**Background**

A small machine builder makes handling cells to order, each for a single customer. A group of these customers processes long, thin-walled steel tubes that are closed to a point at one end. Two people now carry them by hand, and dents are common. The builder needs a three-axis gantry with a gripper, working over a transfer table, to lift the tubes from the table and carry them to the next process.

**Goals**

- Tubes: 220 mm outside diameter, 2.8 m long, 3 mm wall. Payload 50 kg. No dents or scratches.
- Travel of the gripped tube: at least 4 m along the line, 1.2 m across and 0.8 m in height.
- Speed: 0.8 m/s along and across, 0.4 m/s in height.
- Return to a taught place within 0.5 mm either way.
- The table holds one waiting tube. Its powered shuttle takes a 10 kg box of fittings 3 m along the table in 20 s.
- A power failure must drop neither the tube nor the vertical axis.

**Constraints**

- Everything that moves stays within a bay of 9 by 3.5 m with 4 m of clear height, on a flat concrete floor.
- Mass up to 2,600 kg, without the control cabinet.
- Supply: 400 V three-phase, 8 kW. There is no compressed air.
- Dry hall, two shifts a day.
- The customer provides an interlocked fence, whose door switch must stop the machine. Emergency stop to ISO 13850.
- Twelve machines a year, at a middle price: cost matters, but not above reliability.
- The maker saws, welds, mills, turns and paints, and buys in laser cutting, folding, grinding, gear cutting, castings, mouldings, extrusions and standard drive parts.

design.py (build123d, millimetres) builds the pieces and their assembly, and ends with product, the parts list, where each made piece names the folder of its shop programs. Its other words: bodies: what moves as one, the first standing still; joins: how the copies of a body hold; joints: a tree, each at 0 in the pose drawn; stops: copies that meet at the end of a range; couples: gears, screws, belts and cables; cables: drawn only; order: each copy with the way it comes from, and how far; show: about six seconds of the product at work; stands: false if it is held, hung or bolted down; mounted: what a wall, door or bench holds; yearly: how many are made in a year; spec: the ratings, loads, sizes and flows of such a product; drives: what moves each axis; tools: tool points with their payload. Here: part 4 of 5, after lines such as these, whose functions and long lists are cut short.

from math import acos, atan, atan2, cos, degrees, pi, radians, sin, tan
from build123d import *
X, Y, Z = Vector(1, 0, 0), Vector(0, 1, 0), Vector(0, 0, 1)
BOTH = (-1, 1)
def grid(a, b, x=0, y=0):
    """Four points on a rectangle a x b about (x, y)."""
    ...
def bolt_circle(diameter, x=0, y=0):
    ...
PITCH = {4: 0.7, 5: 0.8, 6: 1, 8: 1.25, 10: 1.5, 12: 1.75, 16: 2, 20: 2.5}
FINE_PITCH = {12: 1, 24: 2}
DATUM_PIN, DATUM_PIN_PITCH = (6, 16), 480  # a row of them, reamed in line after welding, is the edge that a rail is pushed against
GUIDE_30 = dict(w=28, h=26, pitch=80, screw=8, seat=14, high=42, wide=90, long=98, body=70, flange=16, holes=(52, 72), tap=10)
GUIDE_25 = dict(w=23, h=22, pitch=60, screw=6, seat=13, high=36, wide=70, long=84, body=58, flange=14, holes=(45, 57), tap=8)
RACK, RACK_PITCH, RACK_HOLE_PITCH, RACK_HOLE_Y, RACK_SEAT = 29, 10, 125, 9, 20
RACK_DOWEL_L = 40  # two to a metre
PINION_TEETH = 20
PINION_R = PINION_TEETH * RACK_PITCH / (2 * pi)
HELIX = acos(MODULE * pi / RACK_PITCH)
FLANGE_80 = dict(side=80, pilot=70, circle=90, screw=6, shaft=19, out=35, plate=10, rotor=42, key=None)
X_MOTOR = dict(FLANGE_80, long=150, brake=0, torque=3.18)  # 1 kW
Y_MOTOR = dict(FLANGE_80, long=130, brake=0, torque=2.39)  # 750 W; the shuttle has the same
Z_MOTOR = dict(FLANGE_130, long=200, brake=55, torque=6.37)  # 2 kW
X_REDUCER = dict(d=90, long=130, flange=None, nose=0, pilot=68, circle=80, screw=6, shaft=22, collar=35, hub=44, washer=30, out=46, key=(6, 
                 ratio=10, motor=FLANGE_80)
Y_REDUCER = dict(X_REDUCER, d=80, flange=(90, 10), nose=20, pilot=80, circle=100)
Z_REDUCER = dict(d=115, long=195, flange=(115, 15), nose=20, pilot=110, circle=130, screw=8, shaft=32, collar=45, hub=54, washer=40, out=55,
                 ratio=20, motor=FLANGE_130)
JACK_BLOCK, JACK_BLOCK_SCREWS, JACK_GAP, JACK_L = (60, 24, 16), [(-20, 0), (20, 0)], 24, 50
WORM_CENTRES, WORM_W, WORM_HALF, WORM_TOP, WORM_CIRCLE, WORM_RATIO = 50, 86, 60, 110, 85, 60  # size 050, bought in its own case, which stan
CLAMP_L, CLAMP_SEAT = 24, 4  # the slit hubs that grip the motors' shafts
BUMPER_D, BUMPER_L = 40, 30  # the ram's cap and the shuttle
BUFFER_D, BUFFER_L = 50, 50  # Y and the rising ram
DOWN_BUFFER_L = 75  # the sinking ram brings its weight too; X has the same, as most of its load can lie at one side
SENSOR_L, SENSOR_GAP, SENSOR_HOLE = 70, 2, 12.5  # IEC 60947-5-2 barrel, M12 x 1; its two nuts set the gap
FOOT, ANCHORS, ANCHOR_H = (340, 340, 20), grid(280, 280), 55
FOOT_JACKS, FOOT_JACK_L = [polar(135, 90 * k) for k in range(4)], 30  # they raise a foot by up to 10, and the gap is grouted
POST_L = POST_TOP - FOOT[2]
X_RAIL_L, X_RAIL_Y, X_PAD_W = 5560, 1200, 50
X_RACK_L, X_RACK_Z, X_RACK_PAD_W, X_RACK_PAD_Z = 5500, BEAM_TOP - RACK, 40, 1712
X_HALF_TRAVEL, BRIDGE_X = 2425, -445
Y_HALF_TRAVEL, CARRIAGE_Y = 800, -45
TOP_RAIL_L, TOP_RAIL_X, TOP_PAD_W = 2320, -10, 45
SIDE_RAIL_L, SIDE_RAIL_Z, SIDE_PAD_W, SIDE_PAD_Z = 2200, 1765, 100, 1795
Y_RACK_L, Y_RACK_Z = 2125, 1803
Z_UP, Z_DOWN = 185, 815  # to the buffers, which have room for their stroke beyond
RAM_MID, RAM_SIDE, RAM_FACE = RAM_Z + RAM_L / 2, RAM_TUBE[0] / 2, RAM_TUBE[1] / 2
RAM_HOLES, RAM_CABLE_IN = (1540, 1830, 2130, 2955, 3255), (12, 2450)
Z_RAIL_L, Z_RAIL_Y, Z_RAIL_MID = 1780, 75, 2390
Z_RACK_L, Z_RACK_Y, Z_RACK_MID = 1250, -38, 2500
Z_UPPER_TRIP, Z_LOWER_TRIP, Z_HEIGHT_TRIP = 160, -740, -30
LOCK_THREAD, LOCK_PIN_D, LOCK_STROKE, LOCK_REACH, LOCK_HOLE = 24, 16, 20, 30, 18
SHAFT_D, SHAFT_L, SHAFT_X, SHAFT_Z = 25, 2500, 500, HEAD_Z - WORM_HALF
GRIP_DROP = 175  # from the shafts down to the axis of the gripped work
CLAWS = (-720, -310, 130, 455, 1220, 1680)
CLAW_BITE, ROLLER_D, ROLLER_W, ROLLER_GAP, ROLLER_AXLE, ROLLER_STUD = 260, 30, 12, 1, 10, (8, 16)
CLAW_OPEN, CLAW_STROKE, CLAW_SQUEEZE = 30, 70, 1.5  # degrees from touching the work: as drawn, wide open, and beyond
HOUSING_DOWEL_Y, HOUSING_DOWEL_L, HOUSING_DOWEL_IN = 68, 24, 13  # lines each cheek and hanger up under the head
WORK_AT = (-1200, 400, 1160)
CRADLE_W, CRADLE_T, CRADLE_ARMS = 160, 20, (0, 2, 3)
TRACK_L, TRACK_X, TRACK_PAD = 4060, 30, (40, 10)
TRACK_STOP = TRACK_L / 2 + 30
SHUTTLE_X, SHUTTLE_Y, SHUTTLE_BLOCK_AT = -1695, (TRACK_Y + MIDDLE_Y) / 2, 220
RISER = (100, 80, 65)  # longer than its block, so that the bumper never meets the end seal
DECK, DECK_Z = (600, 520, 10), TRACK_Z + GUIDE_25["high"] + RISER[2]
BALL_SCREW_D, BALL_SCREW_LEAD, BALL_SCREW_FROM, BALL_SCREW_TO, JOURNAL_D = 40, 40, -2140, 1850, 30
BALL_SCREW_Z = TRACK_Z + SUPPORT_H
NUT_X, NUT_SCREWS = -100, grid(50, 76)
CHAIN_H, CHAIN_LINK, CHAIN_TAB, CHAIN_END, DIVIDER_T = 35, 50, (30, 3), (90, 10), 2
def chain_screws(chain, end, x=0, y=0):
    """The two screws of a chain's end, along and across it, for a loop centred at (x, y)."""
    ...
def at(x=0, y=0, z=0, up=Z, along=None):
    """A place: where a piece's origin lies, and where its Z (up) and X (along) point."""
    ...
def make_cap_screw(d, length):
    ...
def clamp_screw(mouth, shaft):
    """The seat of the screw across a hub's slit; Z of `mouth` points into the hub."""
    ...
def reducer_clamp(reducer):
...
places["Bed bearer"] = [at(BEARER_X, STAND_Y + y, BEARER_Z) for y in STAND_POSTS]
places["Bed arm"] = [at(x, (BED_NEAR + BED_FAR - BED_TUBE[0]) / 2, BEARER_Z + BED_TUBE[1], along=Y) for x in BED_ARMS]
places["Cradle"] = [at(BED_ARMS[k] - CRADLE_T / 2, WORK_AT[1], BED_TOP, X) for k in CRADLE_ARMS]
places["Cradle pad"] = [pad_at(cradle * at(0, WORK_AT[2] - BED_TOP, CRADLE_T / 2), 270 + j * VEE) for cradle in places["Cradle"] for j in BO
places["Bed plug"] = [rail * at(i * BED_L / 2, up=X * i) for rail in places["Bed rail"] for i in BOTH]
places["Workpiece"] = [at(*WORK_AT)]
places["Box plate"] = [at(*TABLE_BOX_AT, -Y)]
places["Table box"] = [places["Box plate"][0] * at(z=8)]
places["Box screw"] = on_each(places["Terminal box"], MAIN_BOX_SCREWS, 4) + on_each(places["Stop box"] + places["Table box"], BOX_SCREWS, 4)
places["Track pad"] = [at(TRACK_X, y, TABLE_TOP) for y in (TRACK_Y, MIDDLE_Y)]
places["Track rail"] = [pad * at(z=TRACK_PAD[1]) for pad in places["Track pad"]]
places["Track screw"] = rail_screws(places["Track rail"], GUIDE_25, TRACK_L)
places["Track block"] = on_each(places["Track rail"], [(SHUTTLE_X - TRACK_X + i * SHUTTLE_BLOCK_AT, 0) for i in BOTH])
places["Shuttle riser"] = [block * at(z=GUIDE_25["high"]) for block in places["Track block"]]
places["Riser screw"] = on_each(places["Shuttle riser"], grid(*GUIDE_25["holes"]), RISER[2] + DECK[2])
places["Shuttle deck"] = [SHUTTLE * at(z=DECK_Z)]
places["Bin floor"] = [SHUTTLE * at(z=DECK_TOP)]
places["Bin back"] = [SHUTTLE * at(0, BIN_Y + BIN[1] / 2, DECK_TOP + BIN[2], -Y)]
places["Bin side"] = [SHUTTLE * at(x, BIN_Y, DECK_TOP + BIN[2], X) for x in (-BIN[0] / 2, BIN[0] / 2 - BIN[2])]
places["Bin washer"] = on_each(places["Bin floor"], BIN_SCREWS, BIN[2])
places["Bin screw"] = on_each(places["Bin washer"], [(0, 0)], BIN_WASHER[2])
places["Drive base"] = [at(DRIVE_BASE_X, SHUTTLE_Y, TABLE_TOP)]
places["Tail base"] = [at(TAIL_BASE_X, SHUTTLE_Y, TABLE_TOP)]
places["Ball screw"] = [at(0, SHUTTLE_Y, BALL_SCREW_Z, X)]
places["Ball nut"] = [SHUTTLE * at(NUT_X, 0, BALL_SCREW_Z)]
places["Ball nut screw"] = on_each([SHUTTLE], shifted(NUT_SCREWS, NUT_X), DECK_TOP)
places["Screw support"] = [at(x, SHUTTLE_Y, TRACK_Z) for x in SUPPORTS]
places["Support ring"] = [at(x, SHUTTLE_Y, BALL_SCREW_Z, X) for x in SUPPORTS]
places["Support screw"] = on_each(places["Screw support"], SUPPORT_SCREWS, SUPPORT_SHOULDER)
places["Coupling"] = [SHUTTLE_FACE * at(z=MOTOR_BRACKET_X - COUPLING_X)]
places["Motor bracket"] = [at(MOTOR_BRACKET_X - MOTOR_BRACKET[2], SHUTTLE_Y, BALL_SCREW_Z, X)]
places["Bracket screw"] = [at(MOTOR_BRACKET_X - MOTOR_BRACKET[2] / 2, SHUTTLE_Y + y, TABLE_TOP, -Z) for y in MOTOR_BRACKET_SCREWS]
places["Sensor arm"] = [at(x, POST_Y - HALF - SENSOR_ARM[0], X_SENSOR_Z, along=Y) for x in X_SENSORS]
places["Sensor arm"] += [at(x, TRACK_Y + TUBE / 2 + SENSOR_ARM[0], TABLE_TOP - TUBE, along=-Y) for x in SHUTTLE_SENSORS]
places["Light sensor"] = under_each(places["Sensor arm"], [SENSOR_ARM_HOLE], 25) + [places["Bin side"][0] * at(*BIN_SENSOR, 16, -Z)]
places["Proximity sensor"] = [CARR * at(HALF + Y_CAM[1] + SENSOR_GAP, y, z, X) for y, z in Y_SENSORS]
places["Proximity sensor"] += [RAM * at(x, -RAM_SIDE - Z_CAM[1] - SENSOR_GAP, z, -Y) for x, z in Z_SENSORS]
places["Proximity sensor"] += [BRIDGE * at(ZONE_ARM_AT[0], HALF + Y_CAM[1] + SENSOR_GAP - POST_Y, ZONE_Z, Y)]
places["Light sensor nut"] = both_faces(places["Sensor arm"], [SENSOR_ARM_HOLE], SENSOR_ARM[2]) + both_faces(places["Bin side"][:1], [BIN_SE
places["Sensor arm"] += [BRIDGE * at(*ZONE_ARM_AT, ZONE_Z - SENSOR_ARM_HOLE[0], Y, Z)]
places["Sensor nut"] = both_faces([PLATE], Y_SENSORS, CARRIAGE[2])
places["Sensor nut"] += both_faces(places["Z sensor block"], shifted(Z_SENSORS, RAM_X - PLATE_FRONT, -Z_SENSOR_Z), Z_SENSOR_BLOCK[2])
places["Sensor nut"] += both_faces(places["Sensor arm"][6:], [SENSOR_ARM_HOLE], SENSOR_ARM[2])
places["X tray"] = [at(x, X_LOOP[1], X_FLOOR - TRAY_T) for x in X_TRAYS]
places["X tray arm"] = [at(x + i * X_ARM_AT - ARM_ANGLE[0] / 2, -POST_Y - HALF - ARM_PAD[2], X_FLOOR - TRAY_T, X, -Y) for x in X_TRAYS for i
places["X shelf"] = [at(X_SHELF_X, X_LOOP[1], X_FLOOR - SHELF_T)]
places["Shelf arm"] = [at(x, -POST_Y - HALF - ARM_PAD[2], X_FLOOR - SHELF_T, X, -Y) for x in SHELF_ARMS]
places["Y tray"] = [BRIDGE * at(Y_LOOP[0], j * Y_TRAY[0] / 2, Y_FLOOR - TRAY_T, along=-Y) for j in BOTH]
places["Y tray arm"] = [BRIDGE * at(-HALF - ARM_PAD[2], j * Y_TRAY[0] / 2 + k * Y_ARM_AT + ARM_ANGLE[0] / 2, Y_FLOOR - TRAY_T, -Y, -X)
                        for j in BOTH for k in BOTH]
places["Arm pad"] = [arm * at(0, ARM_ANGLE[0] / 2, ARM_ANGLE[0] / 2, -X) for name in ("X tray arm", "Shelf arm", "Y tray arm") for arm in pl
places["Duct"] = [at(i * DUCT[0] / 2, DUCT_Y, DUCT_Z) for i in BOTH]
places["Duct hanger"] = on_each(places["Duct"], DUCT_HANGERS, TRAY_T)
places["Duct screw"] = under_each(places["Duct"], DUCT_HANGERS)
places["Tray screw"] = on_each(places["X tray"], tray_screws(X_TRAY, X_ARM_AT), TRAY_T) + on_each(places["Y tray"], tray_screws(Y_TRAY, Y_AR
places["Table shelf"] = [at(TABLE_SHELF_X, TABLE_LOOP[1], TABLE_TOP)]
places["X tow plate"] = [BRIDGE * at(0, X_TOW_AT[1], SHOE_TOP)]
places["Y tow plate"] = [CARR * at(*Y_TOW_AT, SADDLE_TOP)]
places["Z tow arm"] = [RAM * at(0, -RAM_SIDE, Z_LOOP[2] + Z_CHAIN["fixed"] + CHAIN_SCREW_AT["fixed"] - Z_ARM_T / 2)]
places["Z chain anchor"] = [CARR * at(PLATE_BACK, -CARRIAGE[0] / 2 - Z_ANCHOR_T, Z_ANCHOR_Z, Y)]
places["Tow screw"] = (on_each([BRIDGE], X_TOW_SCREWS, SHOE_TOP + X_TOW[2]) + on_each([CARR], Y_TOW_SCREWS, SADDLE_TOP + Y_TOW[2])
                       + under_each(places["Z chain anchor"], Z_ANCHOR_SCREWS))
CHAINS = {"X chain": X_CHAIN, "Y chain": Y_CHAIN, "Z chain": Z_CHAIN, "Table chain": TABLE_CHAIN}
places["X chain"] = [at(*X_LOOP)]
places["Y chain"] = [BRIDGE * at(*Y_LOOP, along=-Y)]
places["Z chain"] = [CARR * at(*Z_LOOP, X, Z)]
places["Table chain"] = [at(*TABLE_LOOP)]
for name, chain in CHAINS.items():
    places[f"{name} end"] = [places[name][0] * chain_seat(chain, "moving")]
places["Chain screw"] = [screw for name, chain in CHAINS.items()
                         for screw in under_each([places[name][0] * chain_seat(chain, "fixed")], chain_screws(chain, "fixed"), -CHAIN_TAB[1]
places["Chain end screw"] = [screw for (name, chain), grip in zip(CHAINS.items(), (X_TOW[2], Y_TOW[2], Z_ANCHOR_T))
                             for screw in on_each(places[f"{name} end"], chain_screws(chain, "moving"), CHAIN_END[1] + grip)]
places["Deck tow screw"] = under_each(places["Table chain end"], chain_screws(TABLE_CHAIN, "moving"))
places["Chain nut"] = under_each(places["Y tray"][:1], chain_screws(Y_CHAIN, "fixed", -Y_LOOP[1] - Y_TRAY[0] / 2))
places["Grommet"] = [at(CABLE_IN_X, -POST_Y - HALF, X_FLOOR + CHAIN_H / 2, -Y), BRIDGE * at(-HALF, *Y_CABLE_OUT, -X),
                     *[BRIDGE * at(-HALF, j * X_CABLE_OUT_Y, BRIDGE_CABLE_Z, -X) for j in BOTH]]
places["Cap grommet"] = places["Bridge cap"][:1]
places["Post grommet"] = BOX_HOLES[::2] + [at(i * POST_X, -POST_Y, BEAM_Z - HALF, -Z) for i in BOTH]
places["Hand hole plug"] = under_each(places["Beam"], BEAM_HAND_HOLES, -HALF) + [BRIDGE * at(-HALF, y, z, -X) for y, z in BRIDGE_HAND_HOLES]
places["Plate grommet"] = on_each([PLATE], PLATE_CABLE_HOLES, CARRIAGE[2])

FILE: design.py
places["Ram grommet"] = [RAM * at(RAM_CABLE_IN[0], -RAM_SIDE, RAM_CABLE_IN[1], -Y), RAM * at(RAM_FACE, 0, RAM_HOLES[0], X)]


# ================================================================ parts list
SCREWS = {  # ISO 4762, grade 8.8 or better, all set with medium-strength thread locker: thread, length
    "Beam screw": (16, 40), "Tie screw": (10, 25), "X rail screw": (8, 25), "X rack screw": (8, 30), "X block screw": (10, 35),
    "Drive plate screw": (10, 35), "Lubricator screw": (6, 35), "Top rail screw": (6, 20), "Side rail screw": (6, 20), "Y rack screw": (8, 30),
    "Y block screw": (8, 35), "Saddle screw": (8, 40), "Brace screw": (6, 35), "Z stop screw": (10, 30), "Sensor block screw": (6, 35),
    "Hub screw": (6, 40), "Z rail screw": (6, 20), "Z rack screw": (8, 30), "Z block screw": (8, 35), "Lug screw": (5, 12), "Tool screw": (12, 30),
    "Hanger screw": (8, 25), "Cheek screw": (8, 35), "Cover screw": (5, 16), "Gearbox screw": (8, 50), "Worm reducer screw": (8, 35),
    "Reducer screw": (6, 30), "Z reducer screw": (8, 25), "Pinion screw": (8, 16), "Motor screw": (6, 20), "Z motor screw": (8, 25),
    "Box screw": (6, 12), "Track screw": (6, 20), "Riser screw": (8, 90), "Bin screw": (6, 20), "Ball nut screw": (8, 25), "Support screw": (10, 90),
    "Bracket screw": (8, 25), "Duct screw": (5, 10), "Tray screw": (5, 10), "Tow screw": (6, 16), "Chain screw": (5, 10), "Chain end screw": (5, 12),
    "Deck tow screw": (5, 20), "Clamp screw": (5, 16), "Y reducer screw": (6, 25), "Z pinion screw": (10, 20), "Guard screw": (6, 50),
    "Slide screw": (10, 45), "Jack block screw": (6, 35), "Lock block screw": (10, 30), "Striker screw": (6, 16),
}


def copies(name, piece):
    return [place * piece for place in places[name]]


def screws(name):
    return copies(name, make_cap_screw(*SCREWS[name]))


STEEL, ALUMINIUM = "mild steel S235", "aluminium 6061-T6"
GREY, IVORY, WHITE, BLACK = "#b9b9cf paint", "#cfcfcb paint", "#ececec paint", "black paint"
LILAC, PLUM, RED, TEAL = "#d7aee6 paint", "#6f5580 paint", "#c0201a paint", "#4f9a9c paint"
YELLOW, ORANGE = "#bdb064 paint", "#c8743c paint"
RAIL_BROWN, RACK_BROWN = "#4a3638 paint", "#6e4644 paint"


def made(material, finish, *names, folder=None, **more):
    return {name: {"folder": folder or name.lower().replace(" ", "_"), "material": material, "finish": finish, **more} for name in names}


def thread(d, points, start, end, male=False, pitch=None):
    return [{"male": male, "d": d, "pitch": pitch or PITCH[d], "from": [x, y, start], "to": [x, y, end]} for x, y in points]


def clamp_thread(clamp):
    ends = [[round(v, 2) for v in (clamp_screw(*clamp) * Pos(0, 0, z)).position] for z in (-CLAMP_SEAT - 1, -CLAMP_SEAT - 15)]
    return [{"male": False, "d": 5, "pitch": PITCH[5], "from": ends[0], "to": ends[1]}]


def bought(what, finish, material, grams, threads=(), **more):
    return {"bought": what, "finish": finish, "material": material, "grams": round(grams), **({"threads": list(threads)} if threads else {}), **more}


def guide_unit(name, guide, length, finish):
    size, kg_per_m, block_grams = (30, 4.47, 1160) if guide is GUIDE_30 else (25, 3.21, 590)
    what = f"linear guide size {size}, profile rail {length} long with two flanged ball blocks"
    return {f"{name} rail": bought(what, finish, "steel", kg_per_m * length),
            f"{name} block": bought(what, "steel", "steel", block_grams, thread(guide["tap"], grid(*guide["holes"]), guide["high"], guide["high"] - guide["flange"]))}


def reducer_unit(name, reducer, grams, rated, peak, radial_kn):
    face = f"square flange {reducer['flange'][0]}" if reducer["flange"] else "round face"
    what = f"planetary reducer size {reducer['d']}, {face}, {reducer['ratio']}:1, shaft {reducer['shaft']}, {rated} N m rated, {peak} N m peak, {radial_kn} kN radial"
    motor, back = reducer["motor"], -reducer["long"]
    taps = thread(motor["screw"], bolt_circle(motor["circle"]), back, back + 15)
    taps += thread(reducer["screw"], bolt_circle(reducer["circle"]), -reducer["nose"], -reducer["nose"] - (reducer["flange"][1] if reducer["flange"] else 18))
    return {name: bought(what, "#7d8a8c paint", "steel", 0.55 * grams, taps),
            f"{name} output": bought(what, "steel", "steel", 0.37 * grams, thread(reducer["centre"], [(0, 0)], reducer["out"], reducer["out"] - 20)),
            f"{name} input": bought(what, "steel", "steel", 0.08 * grams, clamp_thread(reducer_clamp(reducer)))}


def servo_unit(what, grams):
    finishes = {"motor": "#34363a paint", "rotor": "steel", "brake": "aluminium", "encoder": "#e4dce8 paint"}
    return {name: bought(what, finishes[name.split()[-1].lower()], "steel", mass) for name, mass in grams.items()}


def chain_unit(name, chain):
    length = round(chain["fixed"] + chain["moving"] + pi * chain["r"], -1)
    what = f"cable chain {chain['w']} x {CHAIN_H}, R{chain['r']}, {length:.0f} long, with end brackets{'' if chain['divider'] is None else ', dividers'} and strain-relief combs"
    taps = () if chain["inside"] == "moving" else thread(5, chain_screws(chain, "moving"), CHAIN_END[1], 0)
    return {name: bought(what, "#e6e6e6 plastic", "PA6", 0.011 * chain["w"] * length),
            f"{name} end": bought(what, "zinc steel", "steel", 7 * chain["w"], taps)}


def buffer(length, joules, grams):
    what = f"cellular polyurethane buffer {BUFFER_D} x {length}, {joules} J, with M10 stud"
    return bought(what, "#d6d23c plastic", "TPU", grams, thread(10, [(0, 0)], 0, -10, True))


RACK_SET = "helical rack and pinion set, module 3, hardened and ground"
WORM_SET = f"worm gearbox size 050, {WORM_RATIO}:1, hollow shaft 25, self-locking"  # ordered with a longer, cross-drilled hub in place of the keyway
BALL_SCREW_SET = f"ball screw {BALL_SCREW_D} x {BALL_SCREW_LEAD} with nut and nut housing"
TERMINAL_BOX = ("terminal box IP65 with cable glands, earth stud, a screen between its two terminal rails, a 24-pole power socket 500 V 16 A, "
                "a 64-pole signal socket and an 8-pole safety socket")
TABLE_BOX = "terminal box IP65 with cable glands, earth stud and two heavy-duty sockets 500 V 16 A"
STOP_BOX = "terminal box IP65 with cable glands, earth stud, two sockets and a latching emergency stop 24 V, two break contacts"
ROLLER = f"stud roller {ROLLER_D} x {ROLLER_W}, sealed ball bearing with polyurethane tyre, stud M{ROLLER_STUD[0]}"
PLUNGER = f"indexing plunger M{LOCK_THREAD} x {FINE_PITCH[LOCK_THREAD]} with rest position, hardened pin {LOCK_PIN_D}, stroke {LOCK_STROKE}"
BARREL = thread(12, [(0, 0)], 0, SENSOR_L - 10, True, FINE_PITCH[12])
BUMPER = bought("polyurethane bumper 40 x 30 with M10 stud", "#d6d23c plastic", "TPU", 75, thread(10, [(0, 0)], 0, -10, True))

PIECES = {
    **made(STEEL, GREY, "Foot plate", "Post", "Cable post", "Foot gusset", "Post cap", "Tie", "Tie flange", "Bridge tube", "Bridge cap", "Keel", "Keel cap",
           "Bridge shoe", "Bridge rib", "Top pad", "Side pad", "Y home cam", "Y limit cam", "Y tray arm"),
    **made(STEEL, IVORY, "Arm cap", folder="end_cap"),
    **made(STEEL, IVORY, "Beam", "Beam arm", "Beam seat", "End cap", "Tie pad", "X rail pad", "X rack pad", "End stop", "Stop rib", "Sensor arm", "X tray arm", "Shelf arm",
           "Arm pad", "X shelf", "Duct hanger", "Ram tube", "Ram cap", "Ram foot", "Z rack pad", "Z rail pad", "Ram stop", "Z long cam", "Z short cam", "Z tow arm",
           "Z home cam", "X zone cam", "Stop pad"),
    **made(STEEL, WHITE, "Head rib", "Rib cover", "Spine", "Spine tab"),
    **made(STEEL, BLACK, "Head plate", "Gearbox pad", "Hanger pad", "Tool flange", "X tow plate", "Y tow plate", "Z chain anchor", "Column foot"),
    **made(STEEL, "blackened steel", "Drive plate", "Z stop", "Gear sleeve", "Lock block", "Jack block", "Striker"),
    **made(STEEL, LILAC, "Table side", "Table end", "Table runner", "Track runner", "Table leg", "Front cross tube", "Back cross tube", "Track cross tube", "Short cross tube",
           "Track pad", "Table shelf", "Box plate", "Stand tab", "Lock lug", "Flange strut"),
    **made(STEEL, PLUM, "Deck slat", "Deck end", "Stand strut", "Stand post", "End post", "Bed rail", "Bed bearer", "Bed arm", "Cradle"),
    **made(STEEL, PLUM, "Stand bar", "Bearer tie", folder="stand_bar"),
    **made(STEEL, RED, "Drive base", "Tail base"),
    **made(STEEL, YELLOW, "Deck column"),

    **made(STEEL, "#66622e paint", "Corner plate"),
    **made("galvanised steel DX51D", "zinc steel", "X tray", "Y tray", "Duct"),
    **made("steel C45", YELLOW, "Claw shaft"),
    **made("steel C45", "steel", "Claw gear"),
    **made(ALUMINIUM, "aluminium", "Carriage plate", "Saddle plate", "Saddle brace", "Z sensor block", "Gearbox spacer", "Shuttle riser", "Shuttle deck",
           "Y slide", "Z slide"),
    **made(ALUMINIUM, ORANGE, "Gearbox cheek", "Gearbox bar", "Gearbox cover", "Gear guard"),
    **made(ALUMINIUM, YELLOW, "Hanger", "Worm hanger", "Claw"),
    **made(ALUMINIUM, TEAL, "Motor bracket"),
    **made("PC", "#6f7fd8 clear", "Bin floor", "Bin back", "Bin side"),
    **made("rubber NBR", "black rubber", "Vee pad", "Cradle pad", folder="grip_pad"),
    **guide_unit("X", GUIDE_30, X_RAIL_L, RAIL_BROWN),
    **guide_unit("Top", GUIDE_25, TOP_RAIL_L, RACK_BROWN),
    **guide_unit("Side", GUIDE_25, SIDE_RAIL_L, "steel"),
    **guide_unit("Z", GUIDE_25, Z_RAIL_L, RAIL_BROWN),
    **guide_unit("Track", GUIDE_25, TRACK_L, "#4a2320 paint"),
    "X rack": bought(RACK_SET, "steel", "steel", 5.7 * X_RACK_L),  # lengths of 1000 butted on a gauge, drawn as one
    "Y rack": bought(RACK_SET, RACK_BROWN, "steel", 5.7 * Y_RACK_L),
    "Z rack": bought(RACK_SET, RACK_BROWN, "steel", 5.7 * Z_RACK_L),
    "Pinion": bought(RACK_SET, "steel", "steel", 720),
    "Z pinion": bought(RACK_SET, "steel", "steel", 720),
    **reducer_unit("Reducer", X_REDUCER, 3900, 100, 180, 3.2),
    **reducer_unit("Y reducer", Y_REDUCER, 3700, 100, 180, 3.2),
    **reducer_unit("Z reducer", Z_REDUCER, 9500, 290, 520, 12),  # taper roller bearings; the motor gives 350 N m at most, the brake 300
    **servo_unit("AC servo motor 400 V 1 kW 3000 rpm, flange 80, absolute encoder", {"X motor": 2500, "X rotor": 1100, "X encoder": 200}),
    **servo_unit("AC servo motor 400 V 750 W 3000 rpm, flange 80, absolute encoder", {"Motor": 1900, "Rotor": 850, "Encoder": 200}),
    **servo_unit("AC servo motor 400 V 2 kW 3000 rpm, flange 130, absolute encoder, spring-applied brake 24 V 15 N m",
                 {"Z motor": 6500, "Z rotor": 3000, "Z brake": 1700, "Z encoder": 400}),
    **servo_unit("AC servo motor 400 V 750 W 3000 rpm, flange 80, absolute encoder, spring-applied brake 24 V 3 N m",
                 {"Claw motor": 1900, "Claw rotor": 900, "Claw brake": 600, "Claw encoder": 200}),
    "Worm reducer": bought(WORM_SET, ORANGE, "aluminium", 1900, thread(6, bolt_circle(FLANGE_80["circle"], 0, -WORM_CENTRES), WORM_TOP, WORM_TOP - 15) + [
        {"male": False, "d": 8, "pitch": PITCH[8], "from": [-WORM_W / 2, y, z], "to": [18 - WORM_W / 2, y, z]} for y, z in bolt_circle(WORM_CIRCLE)]),
    "Worm wheel": bought(WORM_SET, "brass", "bronze", 1100),
    "Worm": bought(WORM_SET, "steel", "steel", 500, clamp_thread(WORM_CLAMP)),
    "Ball screw": bought(BALL_SCREW_SET, "#b8381c paint", "steel", 36000),
    "Ball nut": bought(BALL_SCREW_SET, "steel", "steel", 3800, thread(8, NUT_SCREWS, DECK_Z - BALL_SCREW_Z, DECK_Z - BALL_SCREW_Z - 18)),
    "Screw support": bought("bearing unit BK30", RED, "steel", 2600),
    "Support ring": bought("bearing unit BK30", "steel", "steel", 400),
    "Coupling": bought("jaw coupling 55 x 78 with clamp hubs, bores 22", TEAL, "aluminium", 380),
    "Bearing outer ring": {"bought": "BEARING 6005"},
    "Bearing inner ring": {"bought": "BEARING 6005"},
    "Shaft bush": bought("sintered bronze bush ISO 2795 25 x 32 x 20", "brass", "bronze", 43),
    "Claw pin": bought("spring pin ISO 8752 6 x 40", "blackened steel", "spring steel", 5),
    "Gear pin": bought("spring pin ISO 8752 6 x 40", "blackened steel", "spring steel", 5),
    "End washer": bought("shaft end washer 9 x 30 x 3", "blackened steel", "steel", 15),
    "Z end washer": bought("shaft end washer 11 x 40 x 3", "blackened steel", "steel", 27),
    "Guard sleeve": bought("spacer sleeve 6.4 x 15 x 35", "aluminium", "aluminium", 14),
    "Saddle dowel": {"bought": "ISO2338 8x30"},
    "Tool dowel": {"bought": "ISO2338 10x26"},
    "Housing dowel": {"bought": f"ISO2338 8x{HOUSING_DOWEL_L}"},
    **{f"{axis} rack dowel": {"bought": f"ISO2338 8x{RACK_DOWEL_L}"} for axis in "XYZ"},
    **{f"{rail} rail pin": {"bought": "ISO2338 {}x{}".format(*DATUM_PIN)} for rail in ("X", "Top", "Side", "Z")},
    "Levelling screw": {"bought": f"ISO4026 M16x{FOOT_JACK_L}"},
    "Jack screw": {"bought": f"ISO4026 M8x{JACK_L}"},
    "Jack nut": {"bought": "ISO4032 M8"},
    "Slide washer": {"bought": "ISO7089 M10"},
    "Roller stud": bought(ROLLER, "steel", "steel", 20, thread(ROLLER_STUD[0], [(0, 0)], 0, -ROLLER_STUD[1], True)),
    "Roller": bought(ROLLER, "black plastic", "TPU", 20),
    "Lock plunger": bought(PLUNGER, "blackened steel", "steel", 100, thread(LOCK_THREAD, [(0, 0)], 0, -LOCK_REACH, True, FINE_PITCH[LOCK_THREAD])),
    "Lock pin": bought(PLUNGER, "blackened steel", "steel", 90),
    "Anchor": bought("bonded floor anchor stud M20 x 170", "zinc steel", "steel", 130, thread(20, [(0, 0)], ANCHOR_H, 0, True)),
    "Anchor washer": {"bought": "ISO7089 M20"},
    "Anchor nut": {"bought": "ISO4032 M20"},
    "Leveller": bought("levelling foot 80, M16 x 120", "zinc steel", "steel", 520, thread(16, [(0, 0)], 20, 140, True)),
    "Leveller nut": {"bought": "ISO4032 M16"},
    "Castor": bought("swivel castor 60 with M12 stem, 120 kg", "#8a8258 paint", "steel", 260, thread(12, [(0, 0)], 0, 11, True)),
    "Castor wheel": bought("swivel castor 60 with M12 stem, 120 kg", "black plastic", "PA6", 90),
    "X buffer": buffer(DOWN_BUFFER_L, 300, 120),
    "Bumper": buffer(BUFFER_L, 200, 95),
    "Z up buffer": buffer(BUFFER_L, 200, 95),
    "Z down buffer": buffer(DOWN_BUFFER_L, 300, 120),
    "Shuttle bumper": BUMPER,
    "Z bumper": BUMPER,
    "Eye bolt": bought("lifting eye bolt DIN 580 M12", "blackened steel", "steel", 180, thread(12, [(0, 0)], 0, -20, True)),
    "Light sensor": bought("diffuse photoelectric sensor M12, 24 V 0.5 W, range 300", "black plastic", "brass", 30, BARREL),
    "Proximity sensor": bought("inductive sensor M12, 24 V 0.3 W, range 4", "steel", "brass", 30, BARREL),
    "Light sensor nut": {"bought": "ISO4035 M12x1"},
    "Sensor nut": {"bought": "ISO4035 M12x1"},
    "Sensor hub": bought("passive sensor distributor 24 V with ten sockets", "black plastic", "PA6", 340),
    "Terminal box": bought(TERMINAL_BOX, "#56585e paint", "aluminium", 3800),
    "Table box": bought(TABLE_BOX, TEAL, "aluminium", 1400),
    "Stop box": bought(STOP_BOX, "#56585e paint", "aluminium", 1400),
    "Stop button": bought(STOP_BOX, "red plastic", "PA6", 60),
    "Lubricator": bought("automatic lubricator with piston pump, 24 V 8 W, 70 bar, 250 ml, four metered outlets", "#6a68e0 plastic", "PA6", 1100),
    **{part: entry for name, chain in CHAINS.items() for part, entry in chain_unit(name, chain).items()},
    "Bed plug": bought("ribbed tube plug 50 x 50", "#6f5580 plastic", "LDPE", 14),
    "Spine plug": bought("ribbed tube plug 60 x 60", "#55554f plastic", "LDPE", 19),
    "Bin washer": bought("large washer ISO 7093 6", "zinc steel", "steel", 3),
    "Chain nut": {"bought": "ISO4032 M5"},
    "Grommet": bought("cable grommet for a 60 hole in 8 plate", "black rubber", "rubber", 7),
    "Post grommet": bought("cable grommet for a 60 hole in 8 plate", "black rubber", "rubber", 7),
    "Plate grommet": bought("cable grommet for a 40 hole in 25 plate", "black rubber", "rubber", 10),
    "Ram grommet": bought("cable grommet for a 40 hole in 5 plate", "black rubber", "rubber", 4),
    "Cap grommet": bought("cable grommet for a 100 x 35 window in 8 plate", "black rubber", "rubber", 10),
    "Hand hole plug": bought("blind grommet for a 90 hole in 8 plate", "black rubber", "rubber", 26),
    "Workpiece": bought("workpiece: pointed steel tube 220 x 3 x 2800", "#1c1c1c paint", "steel", 44000, prop=True),
    **{name: {"bought": f"ISO4762 M{d}x{length}"} for name, (d, length) in SCREWS.items()},
}


def every(*names):
    return [f"{name}-{k + 1}" for name in names for k in range(len(places[name]))]


def some(name, *numbers):
    return [f"{name}-{k}" for k in numbers]


def share(k, of, *names):
    """The k-th of so many equal shares of these pieces' copies, counted from 0."""
    return [copy for name in names for copy in every(name)[k * len(places[name]) // of:(k + 1) * len(places[name]) // of]]

def place_of(copy):
    name, _, number = copy.rpartition("-")
    return places[name][int(number) - 1]


def listed(vector):
    return [round(v, 4) + 0.0 for v in vector]


def point_of(copy, point=(0, 0, 0)):
    return (place_of(copy) * Pos(*point)).position


# ================================================================ bodies and joints
REDUCERS = {drive: [f"{name}{part}-{number}" for part in ("", " output", " input")] for drive, name, number in (
    ("X1", "Reducer", 1), ("X2", "Reducer", 2), ("Y", "Y reducer", 1), ("shuttle", "Reducer", 3), ("Z", "Z reducer", 1))}
PINIONS = {drive: share(k, 3, "Pinion", "End washer", "Pinion screw") for k, drive in enumerate(("X1", "X2", "Y"))}
PINIONS["Z"] = every("Z pinion", "Z end washer", "Z pinion screw")
ROTORS = dict(zip(REDUCERS, every("X rotor", "Rotor", "Z rotor")))
JACK_SETS = [share(k, 4, "Jack screw", "Jack nut") + share(k, 3, "Jack block", "Jack block screw") for k in range(4)]  # Z has its brace for a block
X_STRIKERS = every("Striker")[:4] + every("Striker screw")[:8]
ZONE_SENSOR = ["Sensor arm-7", *share(7, 8, "Proximity sensor", "Sensor nut")]
BODIES = {
    "frame": every("Foot plate"),
    "bridge": every("Bridge tube", "Bridge cap", "Keel", "Keel cap", "Bridge shoe", "Bridge rib", "Drive plate", "Drive plate screw", "Lubricator",
                    "Lubricator screw", "X block", "X block screw", "Top pad", "Top rail", "Top rail screw", "Side pad", "Side rail", "Side rail screw",
                    "Y rack", "Y rack screw", "Y home cam", "Y limit cam", "X motor", "X encoder", "Y tray", "Y tray arm", "X tow plate", "X chain end",
                    "Y chain", "Chain nut", "Y rack dowel", "Top rail pin", "Side rail pin", "Cap grommet")
    + every("Bumper") + share(2, 3, "Hand hole plug") + X_STRIKERS + JACK_SETS[0] + JACK_SETS[1] + ZONE_SENSOR
    + share(2, 5, "End stop", "Stop rib") + every("Reducer")[:2] + every("Reducer screw")[:8] + every("Motor screw")[:8] + every("Tray screw")[12:]
    + share(0, 3, "Tow screw", "Chain end screw") + share(1, 4, "Chain screw") + every("Grommet")[1:] + every("Arm pad")[8:],
    "carriage": every("Carriage plate", "Saddle plate", "Saddle screw", "Saddle dowel", "Saddle brace", "Brace screw", "Top block", "Side block", "Y block screw",
                      "Z block", "Z block screw", "Z stop", "Z stop screw", "Z sensor block", "Sensor block screw", "Sensor hub", "Hub screw", "Y slide",
                      "Z slide", "Z reducer", "Z reducer screw", "Z motor", "Z brake", "Z encoder", "Z motor screw", "Y tow plate", "Z chain anchor",
                      "Y chain end", "Z chain end", "Y reducer", "Y reducer screw", "Plate grommet", "Slide washer", "Slide screw", "Lock block",
                      "Lock block screw", "Lock plunger")
    + every("Proximity sensor")[:7] + every("Sensor nut")[:14] + share(2, 3, "Striker", "Striker screw") + JACK_SETS[2] + JACK_SETS[3]
    + ["Motor-1", "Encoder-1"] + share(2, 5, "Motor screw") + every("Tow screw")[2:] + every("Chain end screw")[2:],
    "ram": every("Ram tube", "Ram cap", "Ram foot", "Eye bolt", "Z rack pad", "Z rail pad", "Z rail", "Z rail screw", "Z rack", "Z rack screw", "Ram stop", "Z bumper",
                 "Z long cam", "Z short cam", "Lock lug", "Lug screw", "Z tow arm", "Ram grommet", "Tool flange", "Tool screw", "Tool dowel", "Head plate",
                 "Head rib", "Rib cover", "Spine", "Spine plug", "Spine tab", "Hanger", "Hanger screw", "Shaft bush", "Gearbox cheek", "Gearbox bar",
                 "Gearbox cover", "Gearbox spacer", "Cheek screw", "Cover screw", "Gearbox screw", "Bearing outer ring", "Vee pad", "Worm reducer",
                 "Worm reducer screw", "Claw motor", "Claw brake", "Claw encoder", "Z chain", "Gear guard", "Guard sleeve", "Guard screw",
                 "Z home cam", "Z rack dowel", "Z rail pin", "Flange strut", "Worm hanger", "Housing dowel", "Gearbox pad", "Hanger pad", "Z up buffer", "Z down buffer")
    + share(4, 5, "Motor screw") + share(2, 4, "Chain screw"),
    **{f"{side} claws": every("Claw shaft", "Claw", "Roller stud", "Claw pin", "Claw gear", "Gear sleeve", "Bearing inner ring", "Gear pin")[k::2] + more
       for k, (side, more) in enumerate((("near", ["Worm wheel-1"]), ("far", [])))},
    "claw rotor": ["Worm-1", "Claw rotor-1", "Clamp screw-6"],
    **{f"roller {k + 1}": [roller] for k, roller in enumerate(every("Roller"))},
    "lock pin": ["Lock pin-1"],
    **{f"{drive} pinion": [*pinion, REDUCERS[drive][1]] for drive, pinion in PINIONS.items()},
    **{f"{drive} rotor": [rotor, REDUCERS[drive][2], f"Clamp screw-{k + 1}"] for k, (drive, rotor) in enumerate(ROTORS.items())},
    "shuttle": every("Shuttle deck", "Track block", "Shuttle riser", "Riser screw", "Table chain end", "Deck tow screw", "Bin floor", "Bin back", "Bin side",
                     "Bin washer", "Bin screw", "Ball nut", "Ball nut screw") + share(6, 7, "Light sensor", "Light sensor nut"),
    "shuttle screw": every("Ball screw", "Support ring", "Coupling") + [REDUCERS["shuttle"][1]],
    "work": ["Workpiece-1"],
}

X_RANGE = [j * X_HALF_TRAVEL - BRIDGE_X for j in BOTH]
Y_RANGE = [j * Y_HALF_TRAVEL - CARRIAGE_Y for j in BOTH]
SHUTTLE_RANGE = [TRACK_X + j * (TRACK_STOP - BUMPER_L - SHUTTLE_BLOCK_AT - RISER[0] / 2) - SHUTTLE_X for j in BOTH]
CLAW_RANGE = [CLAW_OPEN - CLAW_STROKE, CLAW_OPEN + CLAW_SQUEEZE]
PICK = {"X": -150, "Y": WORK_AT[1] - CARRIAGE_Y, "Z": WORK_AT[2] - SHAFT_Z + GRIP_DROP}
Z_CLEAR = Z_UPPER_TRIP - 10
CARRY = Vector(0, 120, Z_CLEAR - PICK["Z"])  # the work is lifted out of its cradles, toward the free floor behind the table


def joint(name, kind, carrier, moves, copy, axis, **more):
    return {"name": name, "type": kind, "on": carrier, "moves": moves, "at": listed(point_of(copy)), "axis": listed(axis), **more}


def spindle(name, carrier, axis):
    return joint(name, "hinge", carrier, name, BODIES[name][0], axis)


RACK_DRIVES = [  # drive, its axis of the robot, its carrier, the way that it turns for a plus move, rack, reducer
    ("X1", "X", "bridge", Y, "X rack-1", X_REDUCER), ("X2", "X", "bridge", Y, "X rack-2", X_REDUCER),
    ("Y", "Y", "carriage", -X, "Y rack-1", Y_REDUCER), ("Z", "Z", "carriage", -X, "Z rack-1", Z_REDUCER),
]
# The slides' ranges run from bumper to bumper. The controller's limits lie inside the limit sensors, and its zones keep the
# gripper off the table and the posts. The right tie is guarded by wire: while the Z height sensor is on, the zone sensor is the
# +X limit, and inside the zone the height sensor is the upper Z limit. Z is referenced first, upward.
# Racks and pinions are open, so the machine works inside the user's interlocked fence.
JOINTS = [
    joint("X", "slide", "frame", "bridge", "X block-1", X, range=X_RANGE),
    joint("Y", "slide", "bridge", "carriage", "Side block-1", Y, range=Y_RANGE, after={"Z": Z_CLEAR, "claws": CLAW_RANGE[0]}),
    joint("Z", "slide", "carriage", "ram", "Z block-1", Z, range=[-Z_DOWN, Z_UP], after={"Y": Y_RANGE[1] - 5}),
    joint("claws", "hinge", "ram", "near claws", "Claw shaft-1", X, range=CLAW_RANGE, after={"Z": PICK["Z"]}),
    joint("shuttle", "slide", "frame", "shuttle", "Track block-1", X, range=SHUTTLE_RANGE),
    spindle("far claws", "ram", X),
    spindle("claw rotor", "ram", Z),
    *[spindle(f"roller {k + 1}", ("near claws", "far claws")[k % 2], X) for k in range(2 * len(CLAWS))],
    joint("Z lock", "slide", "carriage", "lock pin", "Lock pin-1", -Y, range=[0, LOCK_STROKE], holds_by=["Lock plunger-1", "Lock pin-1"]),
    *[spindle(f"{drive} {part}", carrier, way) for drive, _, carrier, way, _, _ in RACK_DRIVES for part in ("pinion", "rotor")],
    spindle("shuttle screw", "frame", -X),
    spindle("shuttle rotor", "frame", -X),
    joint("work", "slide", "frame", "work", "Workpiece-1", CARRY.normalized(), range=[0, CARRY.length], loose=True),
]
COUPLES = [
    *[{"follows": f"{drive} pinion", "drive": axis, "ratio": degrees(1 / PINION_R), "between": [PINIONS[drive][0], rack], "unit": True}
      for drive, axis, _, _, rack, _ in RACK_DRIVES],
    *[{"follows": f"{drive} rotor", "drive": f"{drive} pinion", "ratio": reducer["ratio"], "between": REDUCERS[drive][:0:-1], "unit": True}
      for drive, _, _, _, _, reducer in RACK_DRIVES],
    {"follows": "far claws", "drive": "claws", "ratio": -1, "between": ["Claw gear-4", "Claw gear-3"]},
    {"follows": "claw rotor", "drive": "claws", "ratio": WORM_RATIO, "between": ["Worm-1", "Worm wheel-1"], "unit": True},
    {"follows": "shuttle screw", "drive": "shuttle", "ratio": 360 / BALL_SCREW_LEAD, "between": ["Ball screw-1", "Ball nut-1"], "unit": True},
    {"follows": "shuttle rotor", "drive": "shuttle screw", "ratio": X_REDUCER["ratio"], "between": REDUCERS["shuttle"][:0:-1], "unit": True},
]
STOP_PAIRS = [
    ("X", X_RANGE, [["Striker-1", "X buffer-1"], ["Striker-2", "X buffer-2"]]),
    ("Y", Y_RANGE, [["Striker-5", "Bumper-1"], ["Striker-6", "Bumper-2"]]),
    ("Z", [-Z_DOWN, Z_UP], [["Z down buffer-1", "Z stop-2"], ["Z up buffer-1", "Z stop-1"]]),
    ("shuttle", SHUTTLE_RANGE, [["Shuttle riser-1", "Shuttle bumper-1"], ["Shuttle riser-2", "Shuttle bumper-2"]]),
    ("Z lock", [0, LOCK_STROKE], 2 * [["Lock pin-1", "Lock plunger-1"]]),
]

MOTOR_RPM, EFFICIENCY = 3000, 0.92  # of reducer and mesh together


def rack_drive(axis, by, motor, reducer, motors=1, overload=3):
    force = motors * motor["torque"] * reducer["ratio"] * EFFICIENCY / (PINION_R / 1000)
    speed = MOTOR_RPM / 60 / reducer["ratio"] * PINION_TEETH * RACK_PITCH
    return {"joint": axis, "by": by, "rated": round(force, -1), "peak": round(overload * force, -2), "speed": speed, "brake": bool(motor["brake"])}


DRIVES = [
    rack_drive("X", ["X motor-1", "X rotor-1"], X_MOTOR, X_REDUCER, motors=2),  # two motors that run in step, listed under the near one
    rack_drive("Y", ["Motor-1", "Rotor-1"], Y_MOTOR, X_REDUCER),
    rack_drive("Z", ["Z motor-1", "Z rotor-1"], Z_MOTOR, Z_REDUCER),
    {"joint": "claws", "by": ["Claw motor-1", "Claw rotor-1"], "rated": 70, "peak": 150, "speed": 60, "brake": True},  # limited by the worm gearbox
    {"joint": "shuttle", "by": ["Motor-2", "Rotor-2"], "rated": 3000, "peak": 6000, "speed": 200, "brake": False},
]

# ================================================================ joins
def joined(kind, pieces, hosts):
    """Equal shares of the first copies go to each of the second."""
    pieces, hosts = (every(names) if isinstance(names, str) else names for names in (pieces, hosts))
    return [[copy, hosts[k * len(hosts) // len(pieces)], kind] for k, copy in enumerate(pieces)]


POSTS = ["Cable post-3", "Post-1", "Cable post-1", "Cable post-2"]
WELDS = [  # MAG fillet welds; pads are stitched; every seat and bolted face of the gantry is machined afterwards
    (POSTS, "Foot plate"), ("Foot gusset", POSTS), ("Foot gusset", "Foot plate"), ("Post cap", POSTS),
    *[(name, "Beam") for name in ("Beam seat", "End cap", "X rail pad", "X rack pad")], ("Tie flange", "Tie"),
    ("Beam arm", some("End cap", 2, 3)), ("Arm cap", "Beam arm"), (some("Tie pad", 1, 3), "Beam"), (some("Tie pad", 2, 4), "Beam arm"),
    (every("Arm pad")[:8], ["Beam-1"]), (every("Arm pad")[8:], "Bridge tube"), (every("X tray arm", "Shelf arm", "Y tray arm"), "Arm pad"),
    ("Shelf arm", "X shelf"), (every("Duct hanger") + every("Sensor arm")[:3], ["Beam-2"]), ("X zone cam", ["Beam-1"]),
    ("Stop pad", every("Beam", "Track runner")), (every("End stop")[:4] + every("End stop")[6:], "Stop pad"), (share(2, 5, "End stop"), "Bridge tube"),
    ("Stop rib", "End stop"), ("Flange strut", "Head plate"), ("Flange strut", "Tool flange"),
    (every("Keel", "Bridge cap", "Bridge shoe", "Bridge rib", "Top pad", "Side pad", "Y home cam", "Y limit cam"), "Bridge tube"),
    (every("Keel cap", "Side pad") + ZONE_SENSOR[:1], "Keel"), ("Bridge rib", "Bridge shoe"),

    (every("Ram cap", "Ram foot", "Z rack pad", "Z rail pad", "Ram stop", "Z long cam", "Z short cam", "Z home cam", "Z tow arm"), "Ram tube"),
    (every("Spine", "Head rib", "Gearbox pad", "Hanger pad"), "Head plate"), ("Head rib", "Tool flange"), ("Spine tab", "Spine"), ("Rib cover", ["Head rib-1"]), ("Rib cover", ["Head rib-2"]),
    ("Table end", some("Table side", 1, 3)), ("Table end", some("Table side", 2, 4)),
    ("Table end", ["Table runner-1", "Track runner-2"]), (some("Table end", 3, 4), ["Track runner-1"]),
    *[(some("Table leg", 2, 3, 4, 7, 8, 9), share(level, 2, "Table side")) for level in (0, 1)],
    *[(some("Table leg", 1, 6, 5, 10), share(level, 2, "Table end")) for level in (0, 1)],  # these seams run on over the mitres onto the sides
    (every("Table leg")[10:] + every("Front cross tube") + every("Back cross tube")[:3], ["Table runner-1"]),
    (every("Table leg")[10:] + every("Track cross tube") + every("Back cross tube")[3:], ["Track runner-2"]),
    (every("Track cross tube", "Short cross tube") + every("Sensor arm")[3:6], ["Track runner-1"]), ("Track pad", "Track runner"),
    ("Front cross tube", ["Table side-1"]), (every("Back cross tube")[:3] + ["Box plate-1"], ["Table side-2"]),
    ("Short cross tube", ["Table side-3"]), (every("Back cross tube")[3:], ["Table side-4"]),
    ("Corner plate", ["Table side-1", "Table side-2", "Table runner-1"]), (some("Short cross tube", 1, 2, 3), "Table shelf"),
    ("Column foot", some("Back cross tube", 1, 2)), ("Deck column", "Column foot"), ("Deck column", some("Back cross tube", 4, 5)),
    (["Track cross tube-1"], "Tail base"), (some("Track cross tube", 5, 6), "Drive base"),
    *[("Deck slat", [cross]) for cross in some("Back cross tube", 5, 6, 7)], *[("Deck slat", [end]) for end in every("Deck end")],
    (every("Stand tab")[::2], ["Deck slat-1"]), (every("Stand tab")[1::2], ["Deck slat-4"]), ("Stand post", "Stand tab"), ("Stand post", "Stand bar"),
    ("Stand strut", "Stand bar"), (every("Stand strut", "End post"), "Bearer tie"), ("End post", ["Back cross tube-8"]),
    *[(every("Stand post")[k::2] + every("Bearer tie", "Bed arm"), [bearer]) for k, bearer in enumerate(every("Bed bearer"))],
    ("Bed arm", "Bed rail"), ("Cradle", some("Bed arm", *[k + 1 for k in CRADLE_ARMS])),
]
JOINS = [
    *[join for pair in WELDS for join in joined("weld", *pair)],
    *joined("press", "Saddle dowel", "Saddle plate"), *joined("press", "Tool dowel", "Tool flange"), *joined("press", "Shaft bush", "Hanger"),
    *joined("press", "Bearing outer ring", "Gearbox cheek"), *joined("press", "Support ring", "Ball screw"),
    *joined("press", "X rack dowel", "X rack pad"), *joined("press", "Y rack dowel", "Side pad"), *joined("press", "Z rack dowel", "Z rack pad"),
    *joined("press", "X rail pin", "X rail pad"), *joined("press", "Top rail pin", "Top pad"),
    *joined("press", "Side rail pin", "Side pad"), *joined("press", "Z rail pin", "Z rack pad"),
    *joined("press", "Housing dowel", every("Hanger", "Worm hanger", "Gearbox cheek")),
    *[join for k in (0, 1) for join in joined("glue", every("Bearing inner ring")[k::2], some("Claw shaft", k + 1))],  # retaining compound
    # Spring pins (6.4 free) and the plugs' ribs are drawn as they sit, squeezed to their holes
    *joined("press", "Claw pin", "Claw"), *joined("press", "Gear pin", every("Claw gear", "Worm wheel")),
    *[join for k in (0, 1) for join in joined("press", every("Claw pin", "Gear pin")[k::2], some("Claw shaft", k + 1))],
    *joined("press", "Bed plug", "Bed rail"), *joined("press", "Spine plug", "Spine"),
    *joined("clamp", [*ROTORS.values(), "Claw rotor-1"], [*[parts[2] for parts in REDUCERS.values()], "Worm-1"]),
    *joined("clamp", ["Ball screw-1", REDUCERS["shuttle"][1]], "Coupling"),
    *joined("glue", "Vee pad", "Gearbox cheek"), *joined("glue", "Cradle pad", "Cradle"),
    *joined("glue", every("Bin back", "Bin side"), "Bin floor"), *joined("glue", "Bin side", "Bin back"),  # solvent cement
    *joined("snap", "Grommet", ["Beam-1", *3 * ["Bridge tube-1"]]), *joined("snap", "Ram grommet", "Ram tube"), *joined("snap", "Cap grommet", ["Bridge cap-1"]),
    *joined("snap", "Post grommet", ["Cable post-1", "Cable post-3", "Beam-1", "Beam-1"]), *joined("snap", "Plate grommet", "Carriage plate"),
    *joined("snap", "Hand hole plug", every("Beam", "Bridge tube")),
]


# ================================================================ order of assembly
def put(names, way=Z, travel=300, **more):
    return [{"put": every(names) if names in list(places) else [names] if isinstance(names, str) else names, "from": listed(way), "travel": travel, **more}]


def in_turn(name, way=Z):
    return [step for copy in every(name) for step in put(copy, way)]


def fit(names, sign=1, travel=120, **more):
    """Each copy comes along its own Z axis (sign -1: from the other end); those that come the same way share a step."""
    ways = {}
    for copy in every(names) if isinstance(names, str) else names:
        ways.setdefault(tuple(listed(place_of(copy).z_axis.direction * sign)), []).append(copy)
    return [step for way, batch in ways.items() for step in put(batch, way, travel, **more)]


def drive_in(*names, **more):
    batches = [every(name) if isinstance(name, str) else name for name in names]
    return [step for batch in batches for step in fit(batch, travel=SCREWS[batch[0].rpartition("-")[0]][1] + 15, **more)]


def group(name, first, *steps):
    return [{"group": name, "steps": [{"put": first}, *[step for batch in steps for step in batch]]}]


def guide_steps(name, screw):
    """A rail goes on with its blocks, against its datum pins; the blocks are pushed aside for the screws under them."""
    pins = fit(f"{name} rail pin", travel=20) if f"{name} rail pin" in places else []
    rails, blocks = every(f"{name} rail"), every(f"{name} block")
    along = place_of(rails[0]).x_axis.direction
    covered = [copy for copy in every(screw) if any(abs((point_of(copy) - point_of(block)).dot(along)) < 62 for block in blocks)]
    return (pins + fit(rails + blocks) + drive_in([copy for copy in every(screw) if copy not in covered])
            + drive_in(covered, aside={block: listed(along * 130) for block in blocks}))


def pinion_steps(drive):
    pinion, washer, screw = PINIONS[drive]
    return fit([pinion], travel=50) + fit([washer], travel=20) + drive_in([screw])


def round_reducer_steps(drive, k):
    return fit(REDUCERS[drive], -1, 70) + drive_in(share(k, 3, "Reducer screw"))


def slide_steps(drive, k, way):
    """The reducer is screwed to its slide on the bench, and goes in with its pinion on."""
    back = -place_of(REDUCERS[drive][0]).z_axis.direction
    bench = group(f"{drive} drive", REDUCERS[drive], fit(f"{drive} slide", -1), drive_in(f"{drive} reducer screw"), pinion_steps(drive))
    return (bench + [{"put": [f"@{drive} drive"], "path": [listed(back * 70), listed(way * 600)]}] + fit(share(k, 2, "Slide washer"), travel=20)
            + drive_in(share(k, 2, "Slide screw")))


def jack_steps(k):
    screw, nut, *block = JACK_SETS[k]
    block_on = put(block[0], place_of(block[0]).y_axis.direction, 30) + drive_in(block[1:]) if block else []
    return block_on + fit([screw], travel=JACK_L) + fit([nut], travel=30)


def rack_steps(axis):
    """The dowels place the rack before it is screwed down."""
    return fit(f"{axis} rack dowel", travel=20) + fit(f"{axis} rack") + drive_in(f"{axis} rack screw")


def motor_steps(k, motor):
    return fit(motor, -1, 50) + drive_in(share(k, 5, "Motor screw")) + fit(share(k, 6, "Clamp screw"), travel=60)


def claw_steps(k):
    return [step for n in (2 * k + 1, 2 * k + 2) for step in put(f"Claw-{n}", X, SHAFT_L)] + fit(share(k, len(CLAWS), "Claw pin"), travel=50)


def gearbox_steps(k):
    """Threaded onto the shafts from the right: a cheek, the gears, their sleeves, the other cheek."""
    cheeks = [group(f"cheek {n + 1}", share(n, 4, "Gearbox cheek"), fit(share(n, 4, "Bearing outer ring", "Bearing inner ring"), travel=30),
                    fit(share(n, 4, "Vee pad") + some("Housing dowel", n + 4), travel=20)) + put(f"@cheek {n + 1}", X, SHAFT_L) for n in (2 * k, 2 * k + 1)]
    gears = [step for gear in share(k, 2, "Claw gear") for step in put(gear, X, SHAFT_L)]
    bars = [step for bar, way in zip(share(k, 2, "Gearbox bar"), (Y, -Y)) for step in put(bar, way, 100)]
    return (cheeks[0] + gears + fit(some("Gear pin", 2 * k + 1, 2 * k + 2), -1, 50) + put(share(k, 2, "Gear sleeve"), X, SHAFT_L) + cheeks[1] + bars
            + drive_in(share(k, 2, "Cheek screw")) + fit(share(k, 2, "Gearbox cover"), travel=30) + drive_in(share(k, 2, "Cover screw"))
            + put(share(k, 2, "Guard sleeve"), -Z, 100) + put(share(k, 2, "Gear guard"), -Z, 100) + drive_in(share(k, 2, "Guard screw")))


def hanger_steps(k, *fittings):
    hanger = every("Hanger", "Worm hanger")[k]
    return group(f"hanger {k + 1}", [hanger], fit(some("Housing dowel", k + 1), travel=20), *fittings) + put(f"@hanger {k + 1}", X, SHAFT_L)


def bushed_hanger_steps(k):
    return hanger_steps(k, fit(share(k, 2, "Shaft bush"), travel=30))


def along_teeth(rack):
    """The way in which a pinion slides out of this helical rack without turning."""
    place = place_of(rack)
    return place.z_axis.direction * cos(HELIX) - place.x_axis.direction * sin(HELIX)


BEAM_FITTINGS = [
    put(every("Arm pad")[:8], -Y) + put(every("X tray arm", "Shelf arm"), -Y) + put("X shelf") + fit("X zone cam")
    + fit(["Grommet-1", *share(1, 2, "Post grommet")]) + in_turn("X tray") + drive_in(every("Tray screw")[:12]),
    put("Duct hanger", -Z) + put(every("Sensor arm")[:3], -Y) + in_turn("Duct", -Z) + drive_in("Duct screw") + fit(every("Light sensor")[:3]) + fit(every("Light sensor nut")[:6]),
]
ORDER = [
    *group("table", some("Table side", 1, 2),
           put(some("Table end", 1, 2)), put("Table runner-1"), put(every("Front cross tube") + every("Back cross tube")[:3]), put("Corner plate", -Z),
           put(every("Table leg", "Column foot")), put("Deck column"), put("Box plate", -Y, 50), put(some("Table side", 3, 4) + ["Track runner-2"]),
           put(some("Table end", 3, 4)), put("Track runner-1"), put(every("Track cross tube", "Short cross tube") + every("Back cross tube")[3:] + every("Sensor arm")[3:6]),
           put(every("Track pad", "Table shelf", "Drive base", "Tail base", "Deck slat", "End post") + every("Stop pad")[4:]),
           put(every("End stop")[6:]), put(every("Stop rib")[12:]),
           put(every("Deck end", "Stand tab")), put("Stand post"), put("Stand bar"), put("Stand strut"), put("Bed bearer"), put("Bearer tie"), put("Bed arm"),
           put("Cradle"), put("Bed rail", Y), fit("Bed plug"), fit("Cradle pad", travel=20),
           put(every("Castor", "Castor wheel"), -Z, 30),
           *[group(f"foot {k + 1}", share(k, 9, "Leveller"), put(share(k, 9, "Leveller nut"))) + put(f"@foot {k + 1}", -Z, 80) for k in range(9)],
           guide_steps("Track", "Track screw"), fit(every("Light sensor")[3:6]), fit(every("Light sensor nut")[6:12]),
           group("ball screw", every("Ball screw", "Ball nut"), put(["Screw support-1", "Support ring-1"], -X), put(["Screw support-2", "Support ring-2"], X), put("Coupling", X)),
           put("@ball screw"), drive_in("Support screw"),
           group("shuttle drive", ["Motor bracket-1"], round_reducer_steps("shuttle", 2), motor_steps(3, ["Motor-2", "Rotor-2", "Encoder-2"])),
           put("@shuttle drive", X, 100), drive_in("Bracket screw"),
           fit("Shuttle bumper", travel=20), put("Shuttle riser"), put("Shuttle deck"), drive_in("Riser screw", "Ball nut screw"),
           group("bin", ["Bin floor-1"], put("Bin side"), put("Bin back"), fit(["Light sensor-7"]), fit(every("Light sensor nut")[12:])), put("@bin"),
           put("Bin washer"), drive_in("Bin screw"),
           put(every("Table chain", "Table chain end"), -Y), drive_in(share(3, 4, "Chain screw"), "Deck tow screw"), fit("Table box"), drive_in(share(3, 4, "Box screw"))),
    *[step for k in range(4) for step in group(f"post {k + 1}", share(k, 4, "Foot plate"), put(POSTS[k]), put(share(k, 4, "Foot gusset"), Z, POST_L), put(share(k, 4, "Post cap")),
                                               fit(share(k, 4, "Levelling screw"), travel=FOOT_JACK_L))],
    *[step for k in range(2) for step in group(
        f"beam {k + 1}", share(k, 2, "Beam"), put(share(k, 2, "Beam seat"), -Z), fit(share(k, 2, "End cap")), put(share(k, 2, "Beam arm"), X),
        fit(share(k, 2, "Arm cap", "Tie pad", "X rail pad", "X rack pad")),
        put(share(k, 4, "Stop pad")), put(share(k, 5, "End stop")), put(share(k, 5, "Stop rib")), BEAM_FITTINGS[k], fit(share(k, 2, "X buffer") + share(k, 3, "Hand hole plug")))],
    *[step for k in range(2) for step in group(f"tie {k + 1}", share(k, 2, "Tie"), fit(share(k, 2, "Tie flange")))],
    *[step for k in range(2) for step in group(f"X drive {k + 1}", share(k, 2, "Drive plate"), round_reducer_steps(f"X{k + 1}", k), pinion_steps(f"X{k + 1}"),
                                               motor_steps(k, share(k, 2, "X motor", "X rotor", "X encoder")))],

    *group("bridge", ["Bridge tube-1"],
           put("Keel", -Z), fit(every("Keel cap", "Bridge cap", "Top pad")), fit(every("Side pad", "Y home cam", "Y limit cam")), put("Bridge shoe", -Z), put("Bridge rib"),
           put(every("Arm pad")[8:], -X), put("Y tray arm", -X), put(share(2, 5, "End stop"), X), put(share(2, 5, "Stop rib"), X),
           put(ZONE_SENSOR[:1], -Z), guide_steps("Top", "Top rail screw"), guide_steps("Side", "Side rail screw"), rack_steps("Y"),
           fit(every("Bumper") + share(2, 3, "Hand hole plug")), fit(every("Grommet")[1:] + every("Cap grommet")), fit(X_STRIKERS[:4]), drive_in(X_STRIKERS[4:]),
           jack_steps(0), jack_steps(1), put("@X drive 1", -X), put("@X drive 2", -X), drive_in("Drive plate screw")),
    *group("ram", ["Ram tube-1"],
           fit(every("Z rack pad", "Z rail pad", "Z long cam", "Z short cam", "Z home cam", "Ram cap")), put("Ram foot", -Z), put(every("Ram stop", "Z tow arm"), -Y),
           guide_steps("Z", "Z rail screw"), rack_steps("Z"), fit(every("Eye bolt", "Lock lug", "Ram grommet")), drive_in("Lug screw"),
           fit(every("Z bumper", "Z up buffer", "Z down buffer"), travel=12)),
    # The Z brake holds the ram before the carriage is hoisted.
    *group("carriage", ["Carriage plate-1"],
           group("saddle", ["Saddle plate-1"], fit("Saddle dowel"), put(every("Saddle brace", "Sensor hub")), drive_in(share(0, 2, "Brace screw"), "Hub screw")),
           put("@saddle", -X), drive_in("Saddle screw", share(1, 2, "Brace screw")), put(every("Z stop", "Z sensor block", "Lock block"), X),
           drive_in("Z stop screw", "Sensor block screw", "Lock block screw"), fit(every("Lock plunger", "Lock pin"), travel=40),
           fit(every("Proximity sensor")[:7]), fit(every("Sensor nut")[:14]), fit("Plate grommet"),
           slide_steps("Y", 0, Y), jack_steps(2), motor_steps(2, ["Motor-1", "Rotor-1", "Encoder-1"]), slide_steps("Z", 1, Z), jack_steps(3),
           put("@ram", -along_teeth("Z rack-1"), 40), drive_in("Z block screw"),
           fit(every("Z motor", "Z rotor", "Z brake", "Z encoder"), -1), drive_in("Z motor screw"), fit(["Clamp screw-5"])),
    *group("head", ["Head plate-1"], put("Spine"), put(every("Spine tab", "Gearbox pad", "Hanger pad"), -Z), put(every("Head rib", "Flange strut")), put("Tool flange"), put("Rib cover"),
           fit("Spine plug"), put("Tool dowel")),
    *group("gripper", every("Claw shaft"),
           gearbox_steps(0), put("Claw-1", -X), put("Claw-2", -X), fit(share(0, len(CLAWS), "Claw pin"), travel=50), claw_steps(1), claw_steps(2), bushed_hanger_steps(0),
           claw_steps(3), gearbox_steps(1), hanger_steps(2, put(every("Worm reducer", "Worm wheel", "Worm"), X), drive_in("Worm reducer screw")),
           fit(["Gear pin-5"], travel=50), claw_steps(4), claw_steps(5), bushed_hanger_steps(1),
           *[fit(share(k, 2 * len(CLAWS), "Roller stud", "Roller"), travel=20) for k in range(2 * len(CLAWS))],
           put("Gearbox spacer"), put("@head"), drive_in("Gearbox screw", "Hanger screw"),
           fit(every("Claw motor", "Claw rotor", "Claw brake", "Claw encoder"), -1), drive_in(share(4, 5, "Motor screw")), fit(["Clamp screw-6"])),
    *put([f"@post {k + 1}" for k in range(4)]), *put("@table", -Y, 100),
    *fit(share(0, 2, "Post grommet")), *fit(every("Terminal box", "Stop box", "Stop button")), *drive_in(every("Box screw")[:6]),
    # The ties are milled to length and set the gauge of the rails, so they are screwed tight before the posts.
    *put("@beam 1"), *put("@beam 2"), *put("@tie 1"), *put("@tie 2"),
    *[{"put": share(k, 4, "Tie screw"), "path": [[0, -40 * j, 0], [200 * i, 0, 0]]} for k, (i, j) in enumerate(grid(2, 2))],
    *drive_in("Beam screw"),
    # The frame is squared, and levelled on its sixteen screws; then it is anchored and grouted.
    *[{"put": share(k, 2, name), "path": [[0, 0, 300], [600 * i, 0, 0]]} for name in ("Anchor", "Anchor washer", "Anchor nut") for k, i in enumerate(BOTH)],
    *guide_steps("X", "X rail screw"), *rack_steps("X"),
    *put("@bridge"), *drive_in("X block screw"), {"put": ZONE_SENSOR[1:2], "path": [[0, 60, 0], [0, 0, -400], [0, -600, 0]]}, *fit(ZONE_SENSOR[2:3], travel=32), *fit(ZONE_SENSOR[3:]),
